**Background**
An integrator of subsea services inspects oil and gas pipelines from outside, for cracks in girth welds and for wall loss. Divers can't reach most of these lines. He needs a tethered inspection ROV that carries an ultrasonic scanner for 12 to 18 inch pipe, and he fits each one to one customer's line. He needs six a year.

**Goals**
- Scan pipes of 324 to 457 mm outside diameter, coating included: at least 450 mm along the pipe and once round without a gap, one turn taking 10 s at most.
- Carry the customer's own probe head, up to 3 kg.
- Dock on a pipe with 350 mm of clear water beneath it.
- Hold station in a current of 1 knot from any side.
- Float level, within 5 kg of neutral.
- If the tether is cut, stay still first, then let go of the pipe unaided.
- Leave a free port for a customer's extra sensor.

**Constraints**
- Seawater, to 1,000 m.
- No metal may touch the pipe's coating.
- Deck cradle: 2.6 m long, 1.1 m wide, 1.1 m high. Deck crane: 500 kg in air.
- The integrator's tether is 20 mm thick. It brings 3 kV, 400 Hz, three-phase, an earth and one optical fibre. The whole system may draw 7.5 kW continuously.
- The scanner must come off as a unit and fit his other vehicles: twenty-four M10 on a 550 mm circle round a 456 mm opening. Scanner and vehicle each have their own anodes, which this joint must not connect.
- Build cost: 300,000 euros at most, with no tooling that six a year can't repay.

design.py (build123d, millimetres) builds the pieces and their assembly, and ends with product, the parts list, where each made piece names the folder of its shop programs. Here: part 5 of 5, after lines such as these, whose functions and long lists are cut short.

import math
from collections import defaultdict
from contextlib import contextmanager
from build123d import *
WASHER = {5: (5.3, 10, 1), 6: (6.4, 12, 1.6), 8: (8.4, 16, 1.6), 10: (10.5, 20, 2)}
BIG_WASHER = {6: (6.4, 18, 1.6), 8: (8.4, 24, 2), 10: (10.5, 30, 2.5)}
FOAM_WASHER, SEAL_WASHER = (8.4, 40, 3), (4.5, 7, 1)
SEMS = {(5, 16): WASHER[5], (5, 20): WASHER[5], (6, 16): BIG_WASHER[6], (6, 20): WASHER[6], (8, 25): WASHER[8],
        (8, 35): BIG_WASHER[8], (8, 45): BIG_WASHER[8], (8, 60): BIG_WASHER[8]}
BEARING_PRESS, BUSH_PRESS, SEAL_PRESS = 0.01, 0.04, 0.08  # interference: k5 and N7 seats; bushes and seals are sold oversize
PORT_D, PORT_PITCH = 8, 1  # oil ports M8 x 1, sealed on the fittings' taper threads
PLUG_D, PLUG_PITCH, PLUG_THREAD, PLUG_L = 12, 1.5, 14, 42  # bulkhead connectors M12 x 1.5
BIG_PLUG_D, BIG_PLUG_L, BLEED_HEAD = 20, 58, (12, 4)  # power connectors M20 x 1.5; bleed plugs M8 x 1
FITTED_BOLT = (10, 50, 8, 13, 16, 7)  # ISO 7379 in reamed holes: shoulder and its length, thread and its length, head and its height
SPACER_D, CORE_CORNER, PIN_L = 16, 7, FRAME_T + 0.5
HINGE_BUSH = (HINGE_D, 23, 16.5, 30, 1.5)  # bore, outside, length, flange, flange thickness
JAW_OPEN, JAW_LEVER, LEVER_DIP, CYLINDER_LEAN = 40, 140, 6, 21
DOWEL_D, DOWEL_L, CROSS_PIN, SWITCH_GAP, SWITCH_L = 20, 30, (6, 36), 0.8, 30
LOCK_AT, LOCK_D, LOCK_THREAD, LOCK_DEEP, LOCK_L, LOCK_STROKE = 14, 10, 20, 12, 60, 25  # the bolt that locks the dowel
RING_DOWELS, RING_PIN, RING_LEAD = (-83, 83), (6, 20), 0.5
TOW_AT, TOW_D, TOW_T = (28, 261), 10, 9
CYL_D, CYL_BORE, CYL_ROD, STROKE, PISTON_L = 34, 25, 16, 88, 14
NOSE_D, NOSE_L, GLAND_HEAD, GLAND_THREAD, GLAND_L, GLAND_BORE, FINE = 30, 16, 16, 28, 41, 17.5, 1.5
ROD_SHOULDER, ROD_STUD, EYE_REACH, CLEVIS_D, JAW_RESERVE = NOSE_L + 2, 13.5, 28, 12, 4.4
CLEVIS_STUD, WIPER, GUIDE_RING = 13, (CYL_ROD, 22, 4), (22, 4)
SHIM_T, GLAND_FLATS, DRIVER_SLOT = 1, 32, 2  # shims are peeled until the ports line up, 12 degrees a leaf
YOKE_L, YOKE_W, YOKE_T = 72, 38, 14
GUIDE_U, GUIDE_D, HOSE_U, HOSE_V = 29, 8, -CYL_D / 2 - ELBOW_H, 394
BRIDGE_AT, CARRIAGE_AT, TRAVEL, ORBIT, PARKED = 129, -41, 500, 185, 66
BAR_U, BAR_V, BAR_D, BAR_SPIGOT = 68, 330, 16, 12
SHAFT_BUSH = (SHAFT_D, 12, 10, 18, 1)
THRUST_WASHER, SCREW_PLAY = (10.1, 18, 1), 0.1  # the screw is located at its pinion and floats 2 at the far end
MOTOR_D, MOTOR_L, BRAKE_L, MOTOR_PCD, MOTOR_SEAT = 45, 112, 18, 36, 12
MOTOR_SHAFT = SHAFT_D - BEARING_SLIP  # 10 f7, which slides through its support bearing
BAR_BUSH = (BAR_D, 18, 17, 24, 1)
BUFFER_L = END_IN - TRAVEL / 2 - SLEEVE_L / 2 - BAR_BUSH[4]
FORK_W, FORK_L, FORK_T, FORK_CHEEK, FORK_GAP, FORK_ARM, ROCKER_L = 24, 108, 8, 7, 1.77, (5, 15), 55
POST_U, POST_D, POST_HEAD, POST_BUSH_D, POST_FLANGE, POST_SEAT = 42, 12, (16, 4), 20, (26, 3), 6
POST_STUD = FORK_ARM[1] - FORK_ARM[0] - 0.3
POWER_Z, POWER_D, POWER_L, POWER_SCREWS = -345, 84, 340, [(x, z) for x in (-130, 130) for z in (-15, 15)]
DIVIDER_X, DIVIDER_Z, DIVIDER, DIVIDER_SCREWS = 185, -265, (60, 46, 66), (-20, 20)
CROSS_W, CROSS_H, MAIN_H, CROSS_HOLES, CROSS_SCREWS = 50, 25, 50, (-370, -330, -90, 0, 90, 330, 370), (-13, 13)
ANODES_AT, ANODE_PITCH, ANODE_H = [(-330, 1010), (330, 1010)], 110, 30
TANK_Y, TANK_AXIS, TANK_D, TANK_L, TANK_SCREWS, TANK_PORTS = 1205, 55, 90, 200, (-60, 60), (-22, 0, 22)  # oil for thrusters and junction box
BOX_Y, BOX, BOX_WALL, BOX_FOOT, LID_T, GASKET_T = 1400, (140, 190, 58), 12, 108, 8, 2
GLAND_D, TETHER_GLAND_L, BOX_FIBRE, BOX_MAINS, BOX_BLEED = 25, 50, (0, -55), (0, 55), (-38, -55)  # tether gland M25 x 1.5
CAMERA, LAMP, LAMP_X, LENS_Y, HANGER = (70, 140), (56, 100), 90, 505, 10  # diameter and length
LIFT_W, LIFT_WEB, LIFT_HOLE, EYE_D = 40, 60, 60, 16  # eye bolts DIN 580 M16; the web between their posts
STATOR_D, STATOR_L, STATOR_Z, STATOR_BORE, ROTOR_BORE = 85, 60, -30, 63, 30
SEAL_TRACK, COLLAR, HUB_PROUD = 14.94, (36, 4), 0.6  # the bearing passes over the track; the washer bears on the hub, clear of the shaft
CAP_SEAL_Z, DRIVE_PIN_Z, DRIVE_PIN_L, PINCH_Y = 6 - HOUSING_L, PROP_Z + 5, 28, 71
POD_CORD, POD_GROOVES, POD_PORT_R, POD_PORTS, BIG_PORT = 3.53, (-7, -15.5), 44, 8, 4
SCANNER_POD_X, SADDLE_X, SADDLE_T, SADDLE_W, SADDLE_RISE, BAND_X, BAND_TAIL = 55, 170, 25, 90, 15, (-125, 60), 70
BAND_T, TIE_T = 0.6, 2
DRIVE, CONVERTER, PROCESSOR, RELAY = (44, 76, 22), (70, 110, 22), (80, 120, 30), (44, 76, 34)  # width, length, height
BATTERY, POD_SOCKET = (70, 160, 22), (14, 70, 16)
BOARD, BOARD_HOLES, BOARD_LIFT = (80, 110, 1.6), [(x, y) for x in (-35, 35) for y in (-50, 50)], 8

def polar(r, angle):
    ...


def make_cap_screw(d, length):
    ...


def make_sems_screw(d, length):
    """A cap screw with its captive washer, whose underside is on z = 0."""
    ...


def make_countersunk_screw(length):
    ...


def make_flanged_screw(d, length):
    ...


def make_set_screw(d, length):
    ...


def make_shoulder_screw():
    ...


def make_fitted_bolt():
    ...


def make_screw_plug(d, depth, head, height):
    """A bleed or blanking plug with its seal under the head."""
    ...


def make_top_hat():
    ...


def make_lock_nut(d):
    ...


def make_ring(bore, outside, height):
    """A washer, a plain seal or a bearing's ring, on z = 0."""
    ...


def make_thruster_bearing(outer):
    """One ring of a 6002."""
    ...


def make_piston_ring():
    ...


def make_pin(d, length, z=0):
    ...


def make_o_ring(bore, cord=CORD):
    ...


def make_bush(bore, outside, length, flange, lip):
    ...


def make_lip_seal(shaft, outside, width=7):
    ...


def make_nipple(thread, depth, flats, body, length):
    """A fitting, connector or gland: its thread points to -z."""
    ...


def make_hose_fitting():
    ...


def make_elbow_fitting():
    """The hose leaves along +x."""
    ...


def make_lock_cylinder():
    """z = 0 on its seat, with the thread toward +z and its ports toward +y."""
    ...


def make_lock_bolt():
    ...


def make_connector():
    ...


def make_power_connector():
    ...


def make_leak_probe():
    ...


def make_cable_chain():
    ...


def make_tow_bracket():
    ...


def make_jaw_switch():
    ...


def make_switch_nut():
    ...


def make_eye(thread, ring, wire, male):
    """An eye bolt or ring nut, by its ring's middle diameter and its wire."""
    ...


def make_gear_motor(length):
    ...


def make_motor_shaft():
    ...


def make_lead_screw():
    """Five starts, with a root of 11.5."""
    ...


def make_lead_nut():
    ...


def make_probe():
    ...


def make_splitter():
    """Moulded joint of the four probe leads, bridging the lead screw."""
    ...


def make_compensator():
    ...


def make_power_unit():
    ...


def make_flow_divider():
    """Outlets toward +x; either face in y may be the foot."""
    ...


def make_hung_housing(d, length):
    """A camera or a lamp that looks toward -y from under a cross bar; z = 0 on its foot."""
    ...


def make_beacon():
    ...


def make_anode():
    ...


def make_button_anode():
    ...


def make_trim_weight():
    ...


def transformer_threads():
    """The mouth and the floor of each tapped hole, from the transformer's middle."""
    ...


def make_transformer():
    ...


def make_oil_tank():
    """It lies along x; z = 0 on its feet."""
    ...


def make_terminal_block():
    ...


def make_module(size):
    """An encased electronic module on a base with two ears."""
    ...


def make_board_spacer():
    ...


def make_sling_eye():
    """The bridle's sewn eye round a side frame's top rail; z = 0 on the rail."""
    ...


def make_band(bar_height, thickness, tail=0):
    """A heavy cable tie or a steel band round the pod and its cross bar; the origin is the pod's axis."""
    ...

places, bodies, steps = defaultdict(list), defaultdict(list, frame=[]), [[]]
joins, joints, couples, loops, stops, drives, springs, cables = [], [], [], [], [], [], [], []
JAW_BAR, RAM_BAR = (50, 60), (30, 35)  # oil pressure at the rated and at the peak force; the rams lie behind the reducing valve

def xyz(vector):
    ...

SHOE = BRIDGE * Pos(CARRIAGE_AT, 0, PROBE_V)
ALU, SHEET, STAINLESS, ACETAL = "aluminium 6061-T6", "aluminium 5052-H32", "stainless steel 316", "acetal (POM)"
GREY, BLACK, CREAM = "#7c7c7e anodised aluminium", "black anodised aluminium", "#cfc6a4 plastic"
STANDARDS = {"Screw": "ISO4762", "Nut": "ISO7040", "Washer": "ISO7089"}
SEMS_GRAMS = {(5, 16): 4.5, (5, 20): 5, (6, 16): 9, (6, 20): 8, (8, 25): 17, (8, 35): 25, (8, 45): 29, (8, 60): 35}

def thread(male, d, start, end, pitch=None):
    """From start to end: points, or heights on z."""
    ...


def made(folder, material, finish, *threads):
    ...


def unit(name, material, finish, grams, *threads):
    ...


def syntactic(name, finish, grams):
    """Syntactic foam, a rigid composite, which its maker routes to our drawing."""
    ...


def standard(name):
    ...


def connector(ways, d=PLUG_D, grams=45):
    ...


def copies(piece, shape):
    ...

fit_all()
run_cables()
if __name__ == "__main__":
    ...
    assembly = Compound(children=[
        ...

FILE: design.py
        *copies("Thruster rotor", make_ring(ROTOR_BORE, STATOR_BORE - 1.2, STATOR_L)),  # Thruster rotor
        *copies("Y gear motor", make_gear_motor(MOTOR_L + BRAKE_L)),  # Y gear motor
        *copies("Y motor shaft", make_motor_shaft()),  # Y motor shaft
        *copies("X gear motor", make_gear_motor(MOTOR_L)),  # X gear motor
        *copies("X motor shaft", make_motor_shaft()),  # X motor shaft
        *copies("Lead screw", make_lead_screw()),  # Lead screw
        *copies("Lead nut", make_lead_nut()),  # Lead nut
        *copies("Bearing 6002 inner", make_thruster_bearing(outer=False)),  # Bearing 6002 inner
        *copies("Bearing 6002 outer", make_thruster_bearing(outer=True)),  # Bearing 6002 outer
        *copies("Bearing 6900 inner", make_ring(10, 13.8, 6)),  # Bearing 6900 inner
        *copies("Bearing 6900 outer", make_ring(13.9, 22, 6)),  # Bearing 6900 outer
        *copies("Hinge bush", make_bush(*HINGE_BUSH)),  # Hinge bush
        *copies("Bar bush", make_bush(*BAR_BUSH)),  # Bar bush
        *copies("Shaft bush", make_bush(*SHAFT_BUSH)),  # Shaft bush
        *copies("Thrust washer", make_ring(*THRUST_WASHER)),  # Thrust washer
        *copies("Top-hat bush", make_top_hat()),  # Top-hat bush
        *copies("Barrel shim", make_ring(GLAND_THREAD + 0.2, CYL_D, SHIM_T)),  # Barrel shim
        *copies("Bracket shim", make_ring(NOSE_D + 0.2, CYL_D, SHIM_T)),  # Bracket shim
        *copies("Cable chain", make_cable_chain()),  # Cable chain
        *copies("Tow bracket", make_tow_bracket()),  # Tow bracket

        *copies("Thruster seal", make_lip_seal(SEAL_TRACK, 26)),  # Thruster seal
        *copies("Motor seal", make_lip_seal(MOTOR_SHAFT, 22)),  # Motor seal
        *copies("Wiper", make_ring(CYL_ROD, WIPER[1] + SEAL_PRESS, WIPER[2])),  # Wiper
        *copies("Piston seal", make_o_ring(21)),  # Piston seal
        *copies("Rod seal", make_o_ring(15.5)),  # Rod seal
        *copies("Can seal", make_o_ring(44)),  # Can seal
        *copies("Cap seal", make_o_ring(81)),  # Cap seal
        *copies("Pod seal", make_o_ring(124, POD_CORD)),  # Pod seal
        *copies("Piston ring", make_piston_ring()),  # Piston ring
        *copies("Seal washer", make_ring(*SEAL_WASHER)),  # Seal washer
        *copies("Lock cylinder", make_lock_cylinder()),  # Lock cylinder
        *copies("Lock bolt", make_lock_bolt()),  # Lock bolt
        *copies("Elbow fitting", make_elbow_fitting()),  # Elbow fitting
        *copies("Oil tank", make_oil_tank()),  # Oil tank
        *copies("Trim weight", make_trim_weight()),  # Trim weight
        *copies("Buffer", make_ring(BAR_D - 0.3, 26, BUFFER_L)),  # Buffer
        *copies("Hose fitting", make_hose_fitting()),  # Hose fitting
        *copies("Connector", make_connector()),  # Connector
        *copies("Signal connector", make_connector()),  # Signal connector
        *copies("Motor connector", make_connector()),  # Motor connector
        *copies("Pump connector", make_connector()),  # Pump connector
        *copies("Probe connector", make_connector()),  # Probe connector
        *copies("Link connector", make_connector()),  # Link connector
        *copies("Fibre connector", make_connector()),  # Fibre connector
        *copies("Supply connector", make_power_connector()),  # Supply connector
        *copies("Primary connector", make_power_connector()),  # Primary connector
        *copies("Vent valve", make_nipple(BIG_PLUG_D, PLUG_THREAD, 27, 22, 24)),  # Vent valve
        *copies("Blanking plug", make_screw_plug(PLUG_D, PLUG_THREAD, 17, 4)),  # Blanking plug
        *copies("Bleed plug", make_screw_plug(PORT_D, 7, *BLEED_HEAD)),  # Bleed plug
        *copies("Leak probe", make_leak_probe()),  # Leak probe
        *copies("Depth sensor", make_nipple(PLUG_D, PLUG_THREAD, 19, 18, 24)),  # Depth sensor
        *copies("Tether gland", make_nipple(GLAND_D, LID_T, 34, 30, TETHER_GLAND_L)),  # Tether gland
        *copies("Jaw switch", make_jaw_switch()),  # Jaw switch
        *copies("Park switch", make_jaw_switch()),  # Park switch
        *copies("Switch nut", make_switch_nut()),  # Switch nut
        *copies("Weld probe", make_probe()),  # Weld probe
        *copies("Mapping probe", make_probe()),  # Mapping probe
        *copies("Probe splitter", make_splitter()),  # Probe splitter
        *copies("Compensator", make_compensator()),  # Compensator
        *copies("Power unit", make_power_unit()),  # Power unit
        *copies("Flow divider", make_flow_divider()),  # Flow divider
        *copies("Thruster drive", make_module(DRIVE)),  # Thruster drive
        *copies("Scan drive", make_module(DRIVE)),  # Scan drive
        *copies("Converter", make_module(CONVERTER)),  # Converter
        *copies("Multiplexer", make_module(PROCESSOR)),  # Multiplexer
        *copies("Flaw detector", make_module(PROCESSOR)),  # Flaw detector
        *copies("Contactor", make_module(RELAY)),  # Contactor
        *copies("Ethernet switch", make_module(RELAY)),  # Ethernet switch
        *copies("Fuse block", make_module(RELAY)),  # Fuse block
        *copies("Pump drive", make_module(RELAY)),  # Pump drive
        *copies("Backup battery", make_module(BATTERY)),  # Backup battery
        *copies("Pod socket", make_module(POD_SOCKET)),  # Pod socket
        *copies("Transformer", make_transformer()),  # Transformer
        *copies("Terminal block", make_terminal_block()),  # Terminal block
        *copies("Camera", make_hung_housing(*CAMERA)),  # Camera
        *copies("Lamp", make_hung_housing(*LAMP)),  # Lamp
        *copies("Beacon", make_beacon()),  # Beacon
        *copies("Anode", make_anode()),  # Anode
        *copies("Button anode", make_button_anode()),  # Button anode
        *copies("Long pod band", make_band(MAIN_H, BAND_T)),  # Long pod band
        *copies("Pod band", make_band(CROSS_H, TIE_T, BAND_TAIL)),  # Pod band
        *copies("Sling eye", make_sling_eye()),  # Sling eye
        *copies("Eye bolt", make_eye(EYE_D, 49, 14, True)),  # Eye bolt
        *copies("Eye nut", make_eye(8, 82, 12, False)),  # Eye nut
        *copies("Roller axle", make_shoulder_screw()),  # Roller axle
        *copies("Fitted bolt", make_fitted_bolt()),  # Fitted bolt
        *copies("Board spacer", make_board_spacer()),  # Board spacer
        *copies("Large washer M8", make_ring(*BIG_WASHER[8])),  # Large washer M8
        *copies("Large washer M10", make_ring(*BIG_WASHER[10])),  # Large washer M10
        *copies("Float washer", make_ring(*FOAM_WASHER)),  # Float washer
        *copies("Long float rod", make_pin(8, 261, -261)),  # Long float rod
        *copies("Dowel pin", make_pin(*CROSS_PIN)),  # Dowel pin
        *copies("Ring pin", make_pin(*RING_PIN)),  # Ring pin
        *copies("Float rod", make_pin(8, 236, -236)),  # Float rod
        *copies("Drive pin", make_pin(4, DRIVE_PIN_L)),  # Drive pin
        *copies("Rocker pin", make_pin(6, ROCKER_L)),  # Rocker pin
        *copies("Countersunk M6x20", make_countersunk_screw(20)),  # Countersunk M6x20
        *copies("Countersunk M6x25", make_countersunk_screw(25)),  # Countersunk M6x25
        *copies("Countersunk M6x35", make_countersunk_screw(35)),  # Countersunk M6x35
        *copies("Countersunk M6x70", make_countersunk_screw(70)),  # Countersunk M6x70
        *copies("Set screw M4x10", make_set_screw(4, 10)),  # Set screw M4x10
        *copies("Set screw M5x6", make_set_screw(5, 6)),  # Set screw M5x6
        *copies("Nut M6", make_lock_nut(6)),  # Nut M6
        *copies("Nut M8", make_lock_nut(8)),  # Nut M8
        *copies("Nut M10", make_lock_nut(10)),  # Nut M10
        *copies("Screw M3x6", make_cap_screw(3, 6)),  # Screw M3x6
        *copies("Screw M3x8", make_cap_screw(3, 8)),  # Screw M3x8
        *copies("Screw M4x6", make_cap_screw(4, 6)),  # Screw M4x6
        *copies("Screw M4x10", make_cap_screw(4, 10)),  # Screw M4x10
        *copies("Screw M4x16", make_cap_screw(4, 16)),  # Screw M4x16
        *copies("Screw M4x20", make_cap_screw(4, 20)),  # Screw M4x20
        *copies("Screw M5x12", make_cap_screw(5, 12)),  # Screw M5x12
        *copies("Screw M5x20", make_cap_screw(5, 20)),  # Screw M5x20
        *copies("Screw M5x40", make_cap_screw(5, 40)),  # Screw M5x40
        *copies("Screw M5x65", make_cap_screw(5, 65)),  # Screw M5x65
        *copies("Screw M6x30", make_cap_screw(6, 30)),  # Screw M6x30
        *copies("Screw M6x40", make_cap_screw(6, 40)),  # Screw M6x40
        *copies("Screw M6x90", make_cap_screw(6, 90)),  # Screw M6x90
        *copies("Screw M8x25", make_cap_screw(8, 25)),  # Screw M8x25
        *copies("Screw M8x40", make_cap_screw(8, 40)),  # Screw M8x40
        *copies("Screw M8x45", make_cap_screw(8, 45)),  # Screw M8x45
        *copies("Screw M8x70", make_cap_screw(8, 70)),  # Screw M8x70
        *copies("Screw M8x75", make_cap_screw(8, 75)),  # Screw M8x75
        *copies("Screw M8x80", make_cap_screw(8, 80)),  # Screw M8x80
        *copies("Screw M8x90", make_cap_screw(8, 90)),  # Screw M8x90
        *copies("Screw M8x120", make_cap_screw(8, 120)),  # Screw M8x120
        *copies("Screw M8x130", make_cap_screw(8, 130)),  # Screw M8x130
        *copies("Screw M10x35", make_cap_screw(10, 35)),  # Screw M10x35
        *copies("Flanged screw M10x35", make_flanged_screw(10, 35)),  # Flanged screw M10x35
        *copies("Screw M12x80", make_cap_screw(12, 80)),  # Screw M12x80
        *copies("Sems screw M5x16", make_sems_screw(5, 16)),  # Sems screw M5x16
        *copies("Sems screw M5x20", make_sems_screw(5, 20)),  # Sems screw M5x20
        *copies("Sems screw M6x16", make_sems_screw(6, 16)),  # Sems screw M6x16
        *copies("Sems screw M6x20", make_sems_screw(6, 20)),  # Sems screw M6x20
        *copies("Sems screw M8x25", make_sems_screw(8, 25)),  # Sems screw M8x25
        *copies("Sems screw M8x35", make_sems_screw(8, 35)),  # Sems screw M8x35
        *copies("Sems screw M8x45", make_sems_screw(8, 45)),  # Sems screw M8x45
        *copies("Sems screw M8x60", make_sems_screw(8, 60)),  # Sems screw M8x60
        *copies("Washer M8", make_ring(*WASHER[8])),  # Washer M8
        *copies("Washer M10", make_ring(*WASHER[10])),  # Washer M10
    ])

    rams = [j["name"] for j in joints if " ram " in j["name"]]
    locks = {f"{side} lock": LOCK_STROKE for side in ("left", "right")}
    thrusters = [j["name"] for j in joints if j["name"].endswith("thruster")]
    product = {
        "name": "Subsea ultrasonic pipe scanner on an inspection ROV",
        "yearly": 6,
        "pieces": {
            "Jaw plate": made("jaw_plate", ALU, GREY),
            "Spine plate": made("spine_plate", ALU, GREY),
            "Chin core": syntactic("chin core", "#17171a plastic", 1410),
            "Brow core": syntactic("brow core", "#17171a plastic", 1673),
            "Spine core": syntactic("spine core", "#17171a plastic", 2098),
            "Heel float": syntactic("heel float", "#17171a plastic", 18658),
            "Bow float": syntactic("bow float", "#17171a plastic", 9795),
            "Nose float": syntactic("nose float", "#17171a plastic", 6349),
            "Fender": made("fender", "PP", "black plastic"),
            "Park post": made("park_post", ALU, "aluminium"),
            "Core spacer": made("core_spacer", ALU, "aluminium"),
            "Standoff": made("standoff", STAINLESS, "stainless steel"),
            "Knuckle": made("knuckle", ALU, GREY),
            "Hinge pin": made("hinge_pin", STAINLESS, "stainless steel"),
            "Clevis pin": made("clevis_pin", STAINLESS, "stainless steel", thread(True, 8, -PIN_L - 2, -PIN_L - CLEVIS_STUD)),
            "Dowel block": made("dowel_block", ALU, GREY),
            "Socket block": made("socket_block", ALU, GREY),
            "Dowel": made("dowel", STAINLESS, "stainless steel"),
            "Beam": made("beam", ALU, "#d9d2bd paint"),
            "Keel beam": made("beam", ALU, "black paint"),
            "Cleat": made("cleat", ALU, "aluminium"),
            "Tab": made("tab", ACETAL, "white plastic"),
            "Tie rod": made("tie_rod", ALU, "aluminium"),
            "Hinge rod": made("hinge_rod", ALU, "aluminium"),
            "Mount plate": made("mount_plate", ALU, "#4c4c4e anodised aluminium"),
            "Isolating ring": made("isolating_ring", ACETAL, "white plastic"),
            "Bow plate": made("bow_plate", ALU, BLACK),
            "Lifting link": made("lifting_link", ALU, GREY),
            "Ring half": made("ring_half", ALU, "#55702e anodised aluminium"),
            "Star plate": made("star_plate", ALU, "aluminium"),
            "Drum half": made("drum_half", "PP", CREAM),
            "Drum cheek": made("drum_cheek", "PP", CREAM),
            "Drum post": made("drum_post", ACETAL, "#d8b81e plastic"),
            "Tow sleeve": made("tow_sleeve", ALU, "aluminium"),
            "Barrel": made("barrel", STAINLESS, "blackened steel", thread(False, GLAND_THREAD, -GLAND_HEAD, -GLAND_HEAD - 12, FINE)),
            "Gland": made("gland", "phosphor bronze", "bronze", thread(True, GLAND_THREAD, -GLAND_HEAD - 3, -GLAND_HEAD - 11, FINE),
                          thread(True, NOSE_D, 3, NOSE_L, FINE)),
            "Piston rod": made("piston_rod", STAINLESS, "stainless steel", thread(True, 10, ROD_SHOULDER + 2.5, ROD_SHOULDER + ROD_STUD)),
            "Rod eye": made("rod_eye", "phosphor bronze", "bronze", thread(False, 10, -EYE_REACH, 15.5 - EYE_REACH)),
            "Ram bracket": made("ram_bracket", ALU, BLACK, thread(False, NOSE_D, 0, NOSE_L, FINE)),
            "Ram yoke": made("ram_yoke", ALU, GREY, thread(False, 10, 0, YOKE_T), thread(False, 6, (0, -GUIDE_U, 0), (0, -GUIDE_U, YOKE_T))),
            "Ram pad": made("ram_pad", ACETAL, "black plastic"),
            "Guide rod": made("guide_rod", STAINLESS, "stainless steel", thread(True, 6, -2, -9)),
            "Bridge end": made("bridge_end", ALU, "aluminium"),
            "Roller bar": made("roller_bar", ALU, "aluminium"),
            "Outer roller": made("outer_roller", ACETAL, "white plastic"),
            "Inner roller": made("inner_roller", ACETAL, "white plastic"),
            "Guide bar": made("guide_bar", STAINLESS, "stainless steel"),
            "Cross shaft": made("cross_shaft", STAINLESS, "stainless steel"),
            "Pinion": made("pinion", STAINLESS, "stainless steel"),
            "Motor flange": made("motor_flange", ALU, "aluminium"),
            "Motor can": made("motor_can", ALU, "aluminium"),
            "Cable tray": made("cable_tray", SHEET, "aluminium"),
            "Carriage": made("carriage", ALU, "aluminium"),
            "Sleeve": made("sleeve", ALU, "aluminium"),
            "Post bush": made("post_bush", ACETAL, "black plastic"),
            "Probe post": made("probe_post", STAINLESS, "stainless steel", thread(True, 8, -2, -POST_STUD)),
            "Probe spring": made("probe_spring", "stainless steel 304", "stainless steel"),
            "Probe fork": made("probe_fork", ALU, "aluminium", *[thread(False, 8, *[(0, s * POST_U, z) for z in FORK_ARM]) for s in (-1, 1)]),
            "Probe shoe": made("probe_shoe", ACETAL, "black plastic"),
            "Side frame": made("side_frame", "PP", "#8c8672 plastic"),
            "Cross bar": made("cross_bar", ALU, BLACK),
            "Main bar": made("main_bar", ALU, BLACK),
            "Deck": made("deck", "PP", "black plastic"),
            "Skid": made("skid", "PP", "black plastic"),
            "Float": syntactic("main float", "#e6c619 paint", 58508),
            "Lift post": made("lift_post", ALU, "aluminium"),
            "Junction box": made("junction_box", ALU, BLACK),
            "Box lid": made("box_lid", ALU, BLACK),
            "Box gasket": made("box_gasket", "rubber NBR", "black rubber"),
            "Thruster housing": made("thruster_housing", ALU, BLACK),
            "Thruster cap": made("thruster_cap", ALU, BLACK),
            "Thruster shaft": made("thruster_shaft", STAINLESS, "stainless steel"),
            "Propeller": made("propeller", "PA12", "black plastic"),
            "Duct": made("duct", "PA12", "black plastic"),
            "Thruster clamp": made("thruster_clamp", ALU, BLACK),
            "Thruster foot": made("thruster_foot", ALU, BLACK),
            "Thrust collar": made("thrust_collar", STAINLESS, "stainless steel"),
            "Pod tube": made("pod_tube", ALU, "#d8dad8 paint"),
            "Port cap": made("port_cap", ALU, "aluminium"),
            "Blind cap": made("blind_cap", ALU, "aluminium"),
            "Pod chassis": made("pod_chassis", ALU, "aluminium"),
            "Chassis foot": made("chassis_foot", ALU, "aluminium"),
            "Pod saddle": made("pod_saddle", "PP", "black plastic"),
            "Node board": made("node_board", "FR4", "green"),
            "Thruster stator": unit("frameless torque motor 85 x 60, bore 30, 300 V 950 W, 6 N m, 1500 rpm, Hall sensors",
                                    "laminated steel and copper", "copper", 1150),
            "Thruster rotor": unit("frameless torque motor 85 x 60, bore 30, 300 V 950 W, 6 N m, 1500 rpm, Hall sensors",
                                   "steel with neodymium magnets", "nickel", 1000),
            "Y gear motor": unit("brushless planetary gear motor 45 mm, 24 V 80 W, 50:1, 120 rpm, 5 N m, absolute encoder, spring-applied brake",
                                 "steel", "black paint", 950,
                                 *[thread(False, 4, (*polar(MOTOR_PCD / 2, a), 0), (*polar(MOTOR_PCD / 2, a), -10)) for a in (0, 90, 180, 270)]),
            "Y motor shaft": unit("brushless planetary gear motor 45 mm, 24 V 80 W, 50:1, 120 rpm, 5 N m, absolute encoder, spring-applied brake",
                                  STAINLESS, "stainless steel", 48),
            "X gear motor": unit("brushless planetary gear motor 45 mm, 24 V 80 W, 10:1, 600 rpm, 1 N m, absolute encoder", "steel", "black paint",
                                 760, *[thread(False, 4, (*polar(MOTOR_PCD / 2, a), 0), (*polar(MOTOR_PCD / 2, a), -10)) for a in (0, 90, 180, 270)]),
            "X motor shaft": unit("brushless planetary gear motor 45 mm, 24 V 80 W, 10:1, 600 rpm, 1 N m, absolute encoder", STAINLESS,
                                  "stainless steel", 48),
            "Lead screw": unit("lead screw 14 x 10, five starts, stainless, with polymer flange nut", STAINLESS, "stainless steel", 690),
            "Lead nut": unit("lead screw 14 x 10, five starts, stainless, with polymer flange nut", ACETAL, CREAM, 20),
            "Bearing 6002 inner": {"bought": "BEARING 6002"},
            "Bearing 6002 outer": {"bought": "BEARING 6002"},
            "Bearing 6900 inner": {"bought": "BEARING 6900"},
            "Bearing 6900 outer": {"bought": "BEARING 6900"},
            "Hinge bush": unit("flanged plain bush 20 x 23 x 16.5, flange 30, acetal bearing grade", ACETAL, "dark grey plastic", 3),
            "Bar bush": unit("flanged plain bush 16 x 18 x 17, flange 24, acetal bearing grade", ACETAL, "dark grey plastic", 1.6),
            "Shaft bush": unit("flanged plain bush 10 x 12 x 10, flange 18, acetal bearing grade", ACETAL, "dark grey plastic", 0.7),
            "Thrust washer": unit("thrust washer 10 x 18 x 1, acetal bearing grade", ACETAL, "dark grey plastic", 0.3),
            "Top-hat bush": unit("press-in insulating bush M10, 13 x 9.5, flange 22 x 6, acetal", ACETAL, "black plastic", 3),
            "Barrel shim": unit("peelable shim 28.2 x 34, 2 thick in leaves of 0.05, stainless", STAINLESS, "stainless steel", 2),
            "Bracket shim": unit("peelable shim 30.2 x 34, 2 thick in leaves of 0.05, stainless", STAINLESS, "stainless steel", 1.5),
            "Cable chain": unit("energy chain 15 x 36, R35, with reverse bend for rotary motion, 1.1 m, with end brackets", ACETAL, "black plastic", 290),
            "Tow bracket": unit("energy chain 15 x 36, R35, with reverse bend for rotary motion, 1.1 m, with end brackets", ACETAL, "black plastic", 3,
                                thread(False, 5, 0, TOW_T)),
            "Thruster seal": unit("rotary shaft seal 15 x 26 x 7, type A, nbr", "rubber NBR", "black rubber", 5.5),
            "Motor seal": unit("rotary shaft seal 10 x 22 x 7, type A, nbr", "rubber NBR", "black rubber", 4),
            "Wiper": unit("rod wiper 16 x 22 x 4, polyurethane, metal case", "TPU", "black rubber", 2),
            "Piston seal": {"bought": "ORING 21x2.5", "material": "rubber NBR"},
            "Rod seal": {"bought": "ORING 15.5x2.5", "material": "rubber NBR"},
            "Can seal": {"bought": "ORING 44x2.5", "material": "rubber NBR"},
            "Cap seal": {"bought": "ORING 81x2.5", "material": "rubber NBR"},
            "Pod seal": {"bought": "ORING 124x3.53", "material": "rubber NBR"},
            "Piston ring": {**unit("split piston guide ring 25 x 22 x 4, filled PTFE", "PTFE", "brown plastic", 1), "flexible": True},
            "Seal washer": unit("bonded seal M4, 4.5 x 7 x 1, nitrile, stainless", STAINLESS, "stainless steel", 0.2),
            "Lock cylinder": unit("threaded-body hydraulic cylinder M20x1.5, bore 14, stroke 25, double-acting, stainless", STAINLESS,
                                  "stainless steel", 190, thread(True, LOCK_THREAD, 0, LOCK_DEEP, FINE)),
            "Lock bolt": unit("threaded-body hydraulic cylinder M20x1.5, bore 14, stroke 25, double-acting, stainless", STAINLESS, "stainless steel",
                              35),
            "Elbow fitting": unit("swivel elbow hose end M8x1 for 3 mm bore hose, 250 bar, stainless", STAINLESS, "stainless steel", 20,
                                  thread(True, PORT_D, 0, -6, PORT_PITCH)),
            "Oil tank": unit("oil compensator 0.6 l, 0.5 bar, with seven hose ends", "PVC", "dark grey plastic", 1700,
                             *[thread(False, 8, (x, 0, 0), (x, 0, 16)) for x in TANK_SCREWS]),
            "Trim weight": unit("lead trim plate 340 x 150 x 15, coated", "lead", "dark grey paint", 8640),
            "Buffer": unit("rubber buffer sleeve 16 x 26 x 23", "rubber NBR", "black rubber", 9),
            "Hose fitting": unit("swaged hose end M8x1 for 3 mm bore hose, 250 bar, stainless", STAINLESS, "stainless steel", 12,
                                 thread(True, PORT_D, 0, -6, PORT_PITCH)),
            "Connector": connector("9 ways for phases, earth and Hall lines, 600 V 13 A"),
            "Signal connector": connector("6 ways, 24 V 5 A"),
            "Motor connector": connector("12 ways for phases, earth, encoder and brake, 24 V 10 A"),
            "Pump connector": connector("10 ways for motor, solenoids and pressure switch, 24 V 15 A"),
            "Probe connector": connector("four coaxial ways, 50 ohm"),
            "Link connector": connector("two power ways 600 V 10 A, earth and Ethernet"),
            "Fibre connector": connector("one single-mode fibre"),
            "Supply connector": connector("two ways and earth, 600 V 60 A", BIG_PLUG_D, 170),
            "Primary connector": connector("three ways and earth, 3.3 kV 10 A", BIG_PLUG_D, 170),
            "Vent valve": unit("relief valve 0.7 bar with vacuum test port, M20x1.5, 300 bar outside", STAINLESS, "stainless steel", 95,
                               thread(True, BIG_PLUG_D, 0, -PLUG_THREAD, PLUG_PITCH)),
            "Blanking plug": unit("blanking plug M12x1.5 with seal, 300 bar", STAINLESS, "stainless steel", 18,
                                  thread(True, PLUG_D, 0, -PLUG_THREAD, PLUG_PITCH)),
            "Bleed plug": unit("screw plug DIN 908 M8x1 with seal, A4", STAINLESS, "stainless steel", 6, thread(True, PORT_D, 0, -7, PORT_PITCH)),
            "Leak probe": unit("leak probe with two contacts, 5 V", "FR4", "green", 0.5),
            "Depth sensor": unit("pressure sensor 0 to 160 bar, 24 V, RS-485, resolution 1 cm of water, M12x1.5", STAINLESS, "stainless steel", 55,
                                 thread(True, PLUG_D, 0, -PLUG_THREAD, PLUG_PITCH)),
            "Tether gland": unit("subsea cable gland M25x1.5 for 20 mm tether, stainless", STAINLESS, "stainless steel", 220,
                                 thread(True, GLAND_D, 0, -LID_T, FINE)),
            "Jaw switch": unit("inductive proximity switch M8x1, 24 V, 150 bar", STAINLESS, "stainless steel", 12,
                               thread(True, PORT_D, 0, SWITCH_L, PORT_PITCH)),
            "Park switch": unit("inductive proximity switch M8x1, range 4, 24 V 0.5 A, 150 bar", STAINLESS, "stainless steel", 12,
                                thread(True, PORT_D, 0, SWITCH_L, PORT_PITCH)),
            "Switch nut": unit("thin nut ISO 8675 M8x1, A4", STAINLESS, "stainless steel", 3, thread(False, PORT_D, 0, 4, PORT_PITCH)),
            "Weld probe": unit("ultrasonic immersion probe 5 MHz, time-of-flight diffraction, with 70 degree wedge, 12 mm", STAINLESS,
                               "stainless steel", 18),
            "Mapping probe": unit("ultrasonic immersion probe 5 MHz, compression wave, 12 mm", STAINLESS, "stainless steel", 18),
            "Probe splitter": unit("moulded four-way coaxial cable splitter", "polyurethane", "black plastic", 30),
            "Compensator": unit("oil compensator 25 ml, 0.5 bar, M8 stud", "PC", "#d9931a plastic", 70, thread(True, 8, 0, -10)),
            "Power unit": unit("subsea hydraulic power unit 24 V 300 W, 60 bar, with pressure switch and closed-centre NG3, pilot check, sequence and "
                               "reducing valves", "aluminium", BLACK, 5800,
                               *[thread(False, 6, (x, POWER_D / 2 + 6, z), (x, POWER_D / 2 - 12, z)) for x, z in POWER_SCREWS]),
            "Flow divider": unit("gear flow divider, three sections of 0.25 cm3 with common return, a pilot check and a relief valve at each outlet",
                                 STAINLESS, "dark grey paint", 1450,
                                 *[thread(False, 6, (0, s * DIVIDER[1] / 2, z), (0, s * (DIVIDER[1] / 2 - 18), z)) for s in (-1, 1)
                                   for z in DIVIDER_SCREWS]),
            "Thruster drive": unit("brushless servo drive module 400 V 10 A, RS-485", "aluminium", "blue paint", 110),
            "Scan drive": unit("brushless servo drive module 24 V 10 A, RS-485, with brake output", "aluminium", "blue paint", 100),
            "Converter": unit("DC converter module 300 V to 24 V 600 W, with input fuse", "aluminium", "black paint", 280),
            "Multiplexer": unit("fibre multiplexer for Ethernet, video and two isolated RS-485 buses, 24 V 6 W, with compass", "aluminium", "aluminium", 260),
            "Flaw detector": unit("four-channel ultrasonic flaw detector module, Ethernet, 24 V 10 W", "aluminium", "aluminium", 320),
            "Contactor": unit("DC contactor 450 V 80 A with 60 A fuse, coil 24 V", "PBT-GF30", "black plastic", 160),
            "Ethernet switch": unit("Ethernet switch with RS-485 server, 24 V 3 W", "aluminium", "grey paint", 110),
            "Fuse block": unit("fuse block 450 V DC, six of 10 A and one of 4 A, with brake chopper 340 V 200 W", "aluminium", "grey paint", 170),
            "Pump drive": unit("DC motor controller module 24 V 20 A, RS-485", "aluminium", "blue paint", 130),
            "Backup battery": unit("LiFePO4 backup module 25.6 V 1.5 Ah, 15 A, with charger, protection and thermistor", "aluminium", "black paint", 420),
            "Pod socket": unit("panel socket with keyed plug, 40 ways, 400 V 10 A", "PBT-GF30", "black plastic", 30),
            "Transformer": unit("subsea transformer-rectifier 3 kV 400 Hz to 300 V DC, 10 kW, oil-filled, with its compensator", "aluminium", BLACK,
                                45000, *[thread(False, 8, *ends) for ends in transformer_threads()]),
            "Terminal block": unit("terminal block 3.6 kV 10 A, four ways, with fibre splice holder", "PA6", "grey plastic", 60),
            "Camera": unit("subsea colour camera 24 V 4 W, 1000 m", "aluminium", BLACK, 900, thread(False, 8, 0, -17)),
            "Lamp": unit("subsea LED lamp 24 V 30 W, 1000 m", "aluminium", BLACK, 480, thread(False, 8, 0, -17)),
            "Beacon": unit("self-contained subsea recovery flasher, with its own cell", STAINLESS, "stainless steel", 300),
            "Anode": unit("zinc hull anode 1.6 kg, tapped M8", "zinc", "zinc", 1600,
                          *[thread(False, 8, (0, s * ANODE_PITCH / 2, 0), (0, s * ANODE_PITCH / 2, 22)) for s in (-1, 1)]),
            "Button anode": unit("zinc button anode 36 x 20, M8 stud", "zinc", "zinc", 145, thread(True, 8, 0, -10)),
            "Long pod band": {**unit("worm-drive band clip 9 x 0.6 x 660, A4", STAINLESS, "stainless steel", 40), "flexible": True},
            "Pod band": unit("cable tie 9 x 760, black nylon", "PA6", "black plastic", 13),
            "Sling eye": unit("eye of the polyester webbing bridle, 50 mm, 1 t", "fabric", "#4b2a7b fabric", 45),
            "Eye bolt": unit("eye bolt DIN 580 M16, A4", STAINLESS, "stainless steel", 290, thread(True, EYE_D, 0, -27)),
            "Eye nut": unit("ring nut M8 with 70 mm eye, A4", STAINLESS, "stainless steel", 240, thread(False, 8, 0, 10)),
            "Roller axle": unit("shoulder screw 8 x 25, M6, ISO 7379, A4", STAINLESS, "stainless steel", 17, thread(True, 6, 0, -11)),
            "Flanged screw M10x35": unit("flanged button head screw ISO 7380-2 M10x35, A4", STAINLESS, "stainless steel", 28, thread(True, 10, 0, -35)),
            "Fitted bolt": unit("shoulder screw 10 x 50, M8, ISO 7379, A4", STAINLESS, "stainless steel", 44,
                                thread(True, 8, -FITTED_BOLT[1], -FITTED_BOLT[1] - FITTED_BOLT[3])),
            "Board spacer": unit("hexagon standoff M3 x 8, male-female, brass", "brass C360", "brass", 1.3, thread(True, 3, 0, -6),
                                 thread(False, 3, BOARD_LIFT, BOARD_LIFT - 6)),
            "Large washer M8": unit("large washer ISO 7093 M8, A4", STAINLESS, "stainless steel", 6),
            "Large washer M10": unit("large washer ISO 7093 M10, A4", STAINLESS, "stainless steel", 12),
            "Float washer": unit("penny washer 8.4 x 40 x 3, A4", STAINLESS, "stainless steel", 28),
            **{f"Sems screw M{d}x{length}": unit(f"socket cap screw M{d}x{length} with captive washer of {outside}, ISO 10644, A4", STAINLESS,
                                                 "stainless steel", SEMS_GRAMS[d, length], thread(True, d, 0, t - length))
               for (d, length), (_, outside, t) in SEMS.items()},
            "Long float rod": standard("ROD M8x261"),
            "Dowel pin": standard("ISO2338 6x36"),
            "Ring pin": standard("ISO2338 6x20"),
            "Float rod": standard("ROD M8x236"),
            "Drive pin": standard("ISO2338 4x28"),
            "Rocker pin": standard("ISO2338 6x55"),
            "Countersunk M6x20": standard("ISO10642 M6x20"),
            "Countersunk M6x25": standard("ISO10642 M6x25"),
            "Countersunk M6x35": standard("ISO10642 M6x35"),
            "Countersunk M6x70": standard("ISO10642 M6x70"),
            "Set screw M4x10": standard("ISO4026 M4x10"),
            "Set screw M5x6": standard("ISO4026 M5x6"),
            **{piece: standard(f"{STANDARDS[kind]} {piece.split()[1]}") for piece in places if (kind := piece.split()[0]) in STANDARDS},
        },
        "bodies": dict(bodies), "joins": joins, "joints": joints, "couples": couples, "loops": loops, "stops": stops, "springs": springs,
        "drives": drives, "cables": cables, "order": steps[0],
        "tools": [{"on": "Carriage-1", "at": xyz(SHOE.position), "payload_kg": 3}],
        "balances": True,  # it swims
        "stands": False,  # it hangs in its bridle; on deck it rests on its skids
        "show": [
            {"move": {"orbit": PARKED, **{name: 720 for name in thrusters}}, "seconds": 1},
            {"move": {"jaw": JAW_OPEN, **{name: 1800 for name in thrusters}}, "seconds": 1.2},
            {"move": {"jaw": 0, **{name: 2880 for name in thrusters}}, "seconds": 1.2},
            {"move": locks, "seconds": 0.3},
            {"move": {**{name: 60 for name in rams}, "probe lift": 30, "scan": -TRAVEL / 2 - CARRIAGE_AT}, "seconds": 0.8},  # gripping a 14 inch pipe
            {"move": {"orbit": -ORBIT}, "seconds": 1.2},
            {"move": {"scan": TRAVEL / 2 - CARRIAGE_AT}, "seconds": 0.8},
            {"move": {"orbit": ORBIT}, "seconds": 1.6},
        ],
        # The whole floats level with 3 kg of lift, its buoyancy 88 above its weight. The lift thrusters stand 400 aft of both, so heave
        # is flown at half thrust, which pitches it 17 degrees
        "spec": {"grams": 461000, "volts": 3000, "watts": 7500, "ip": 68,
                 "loads": [{"in": drive["by"][0], "bar": JAW_BAR[1] if " jaw " in drive["joint"] else RAM_BAR[1]}
                           for drive in drives if drive["by"][0].startswith("Barrel")]},
    }
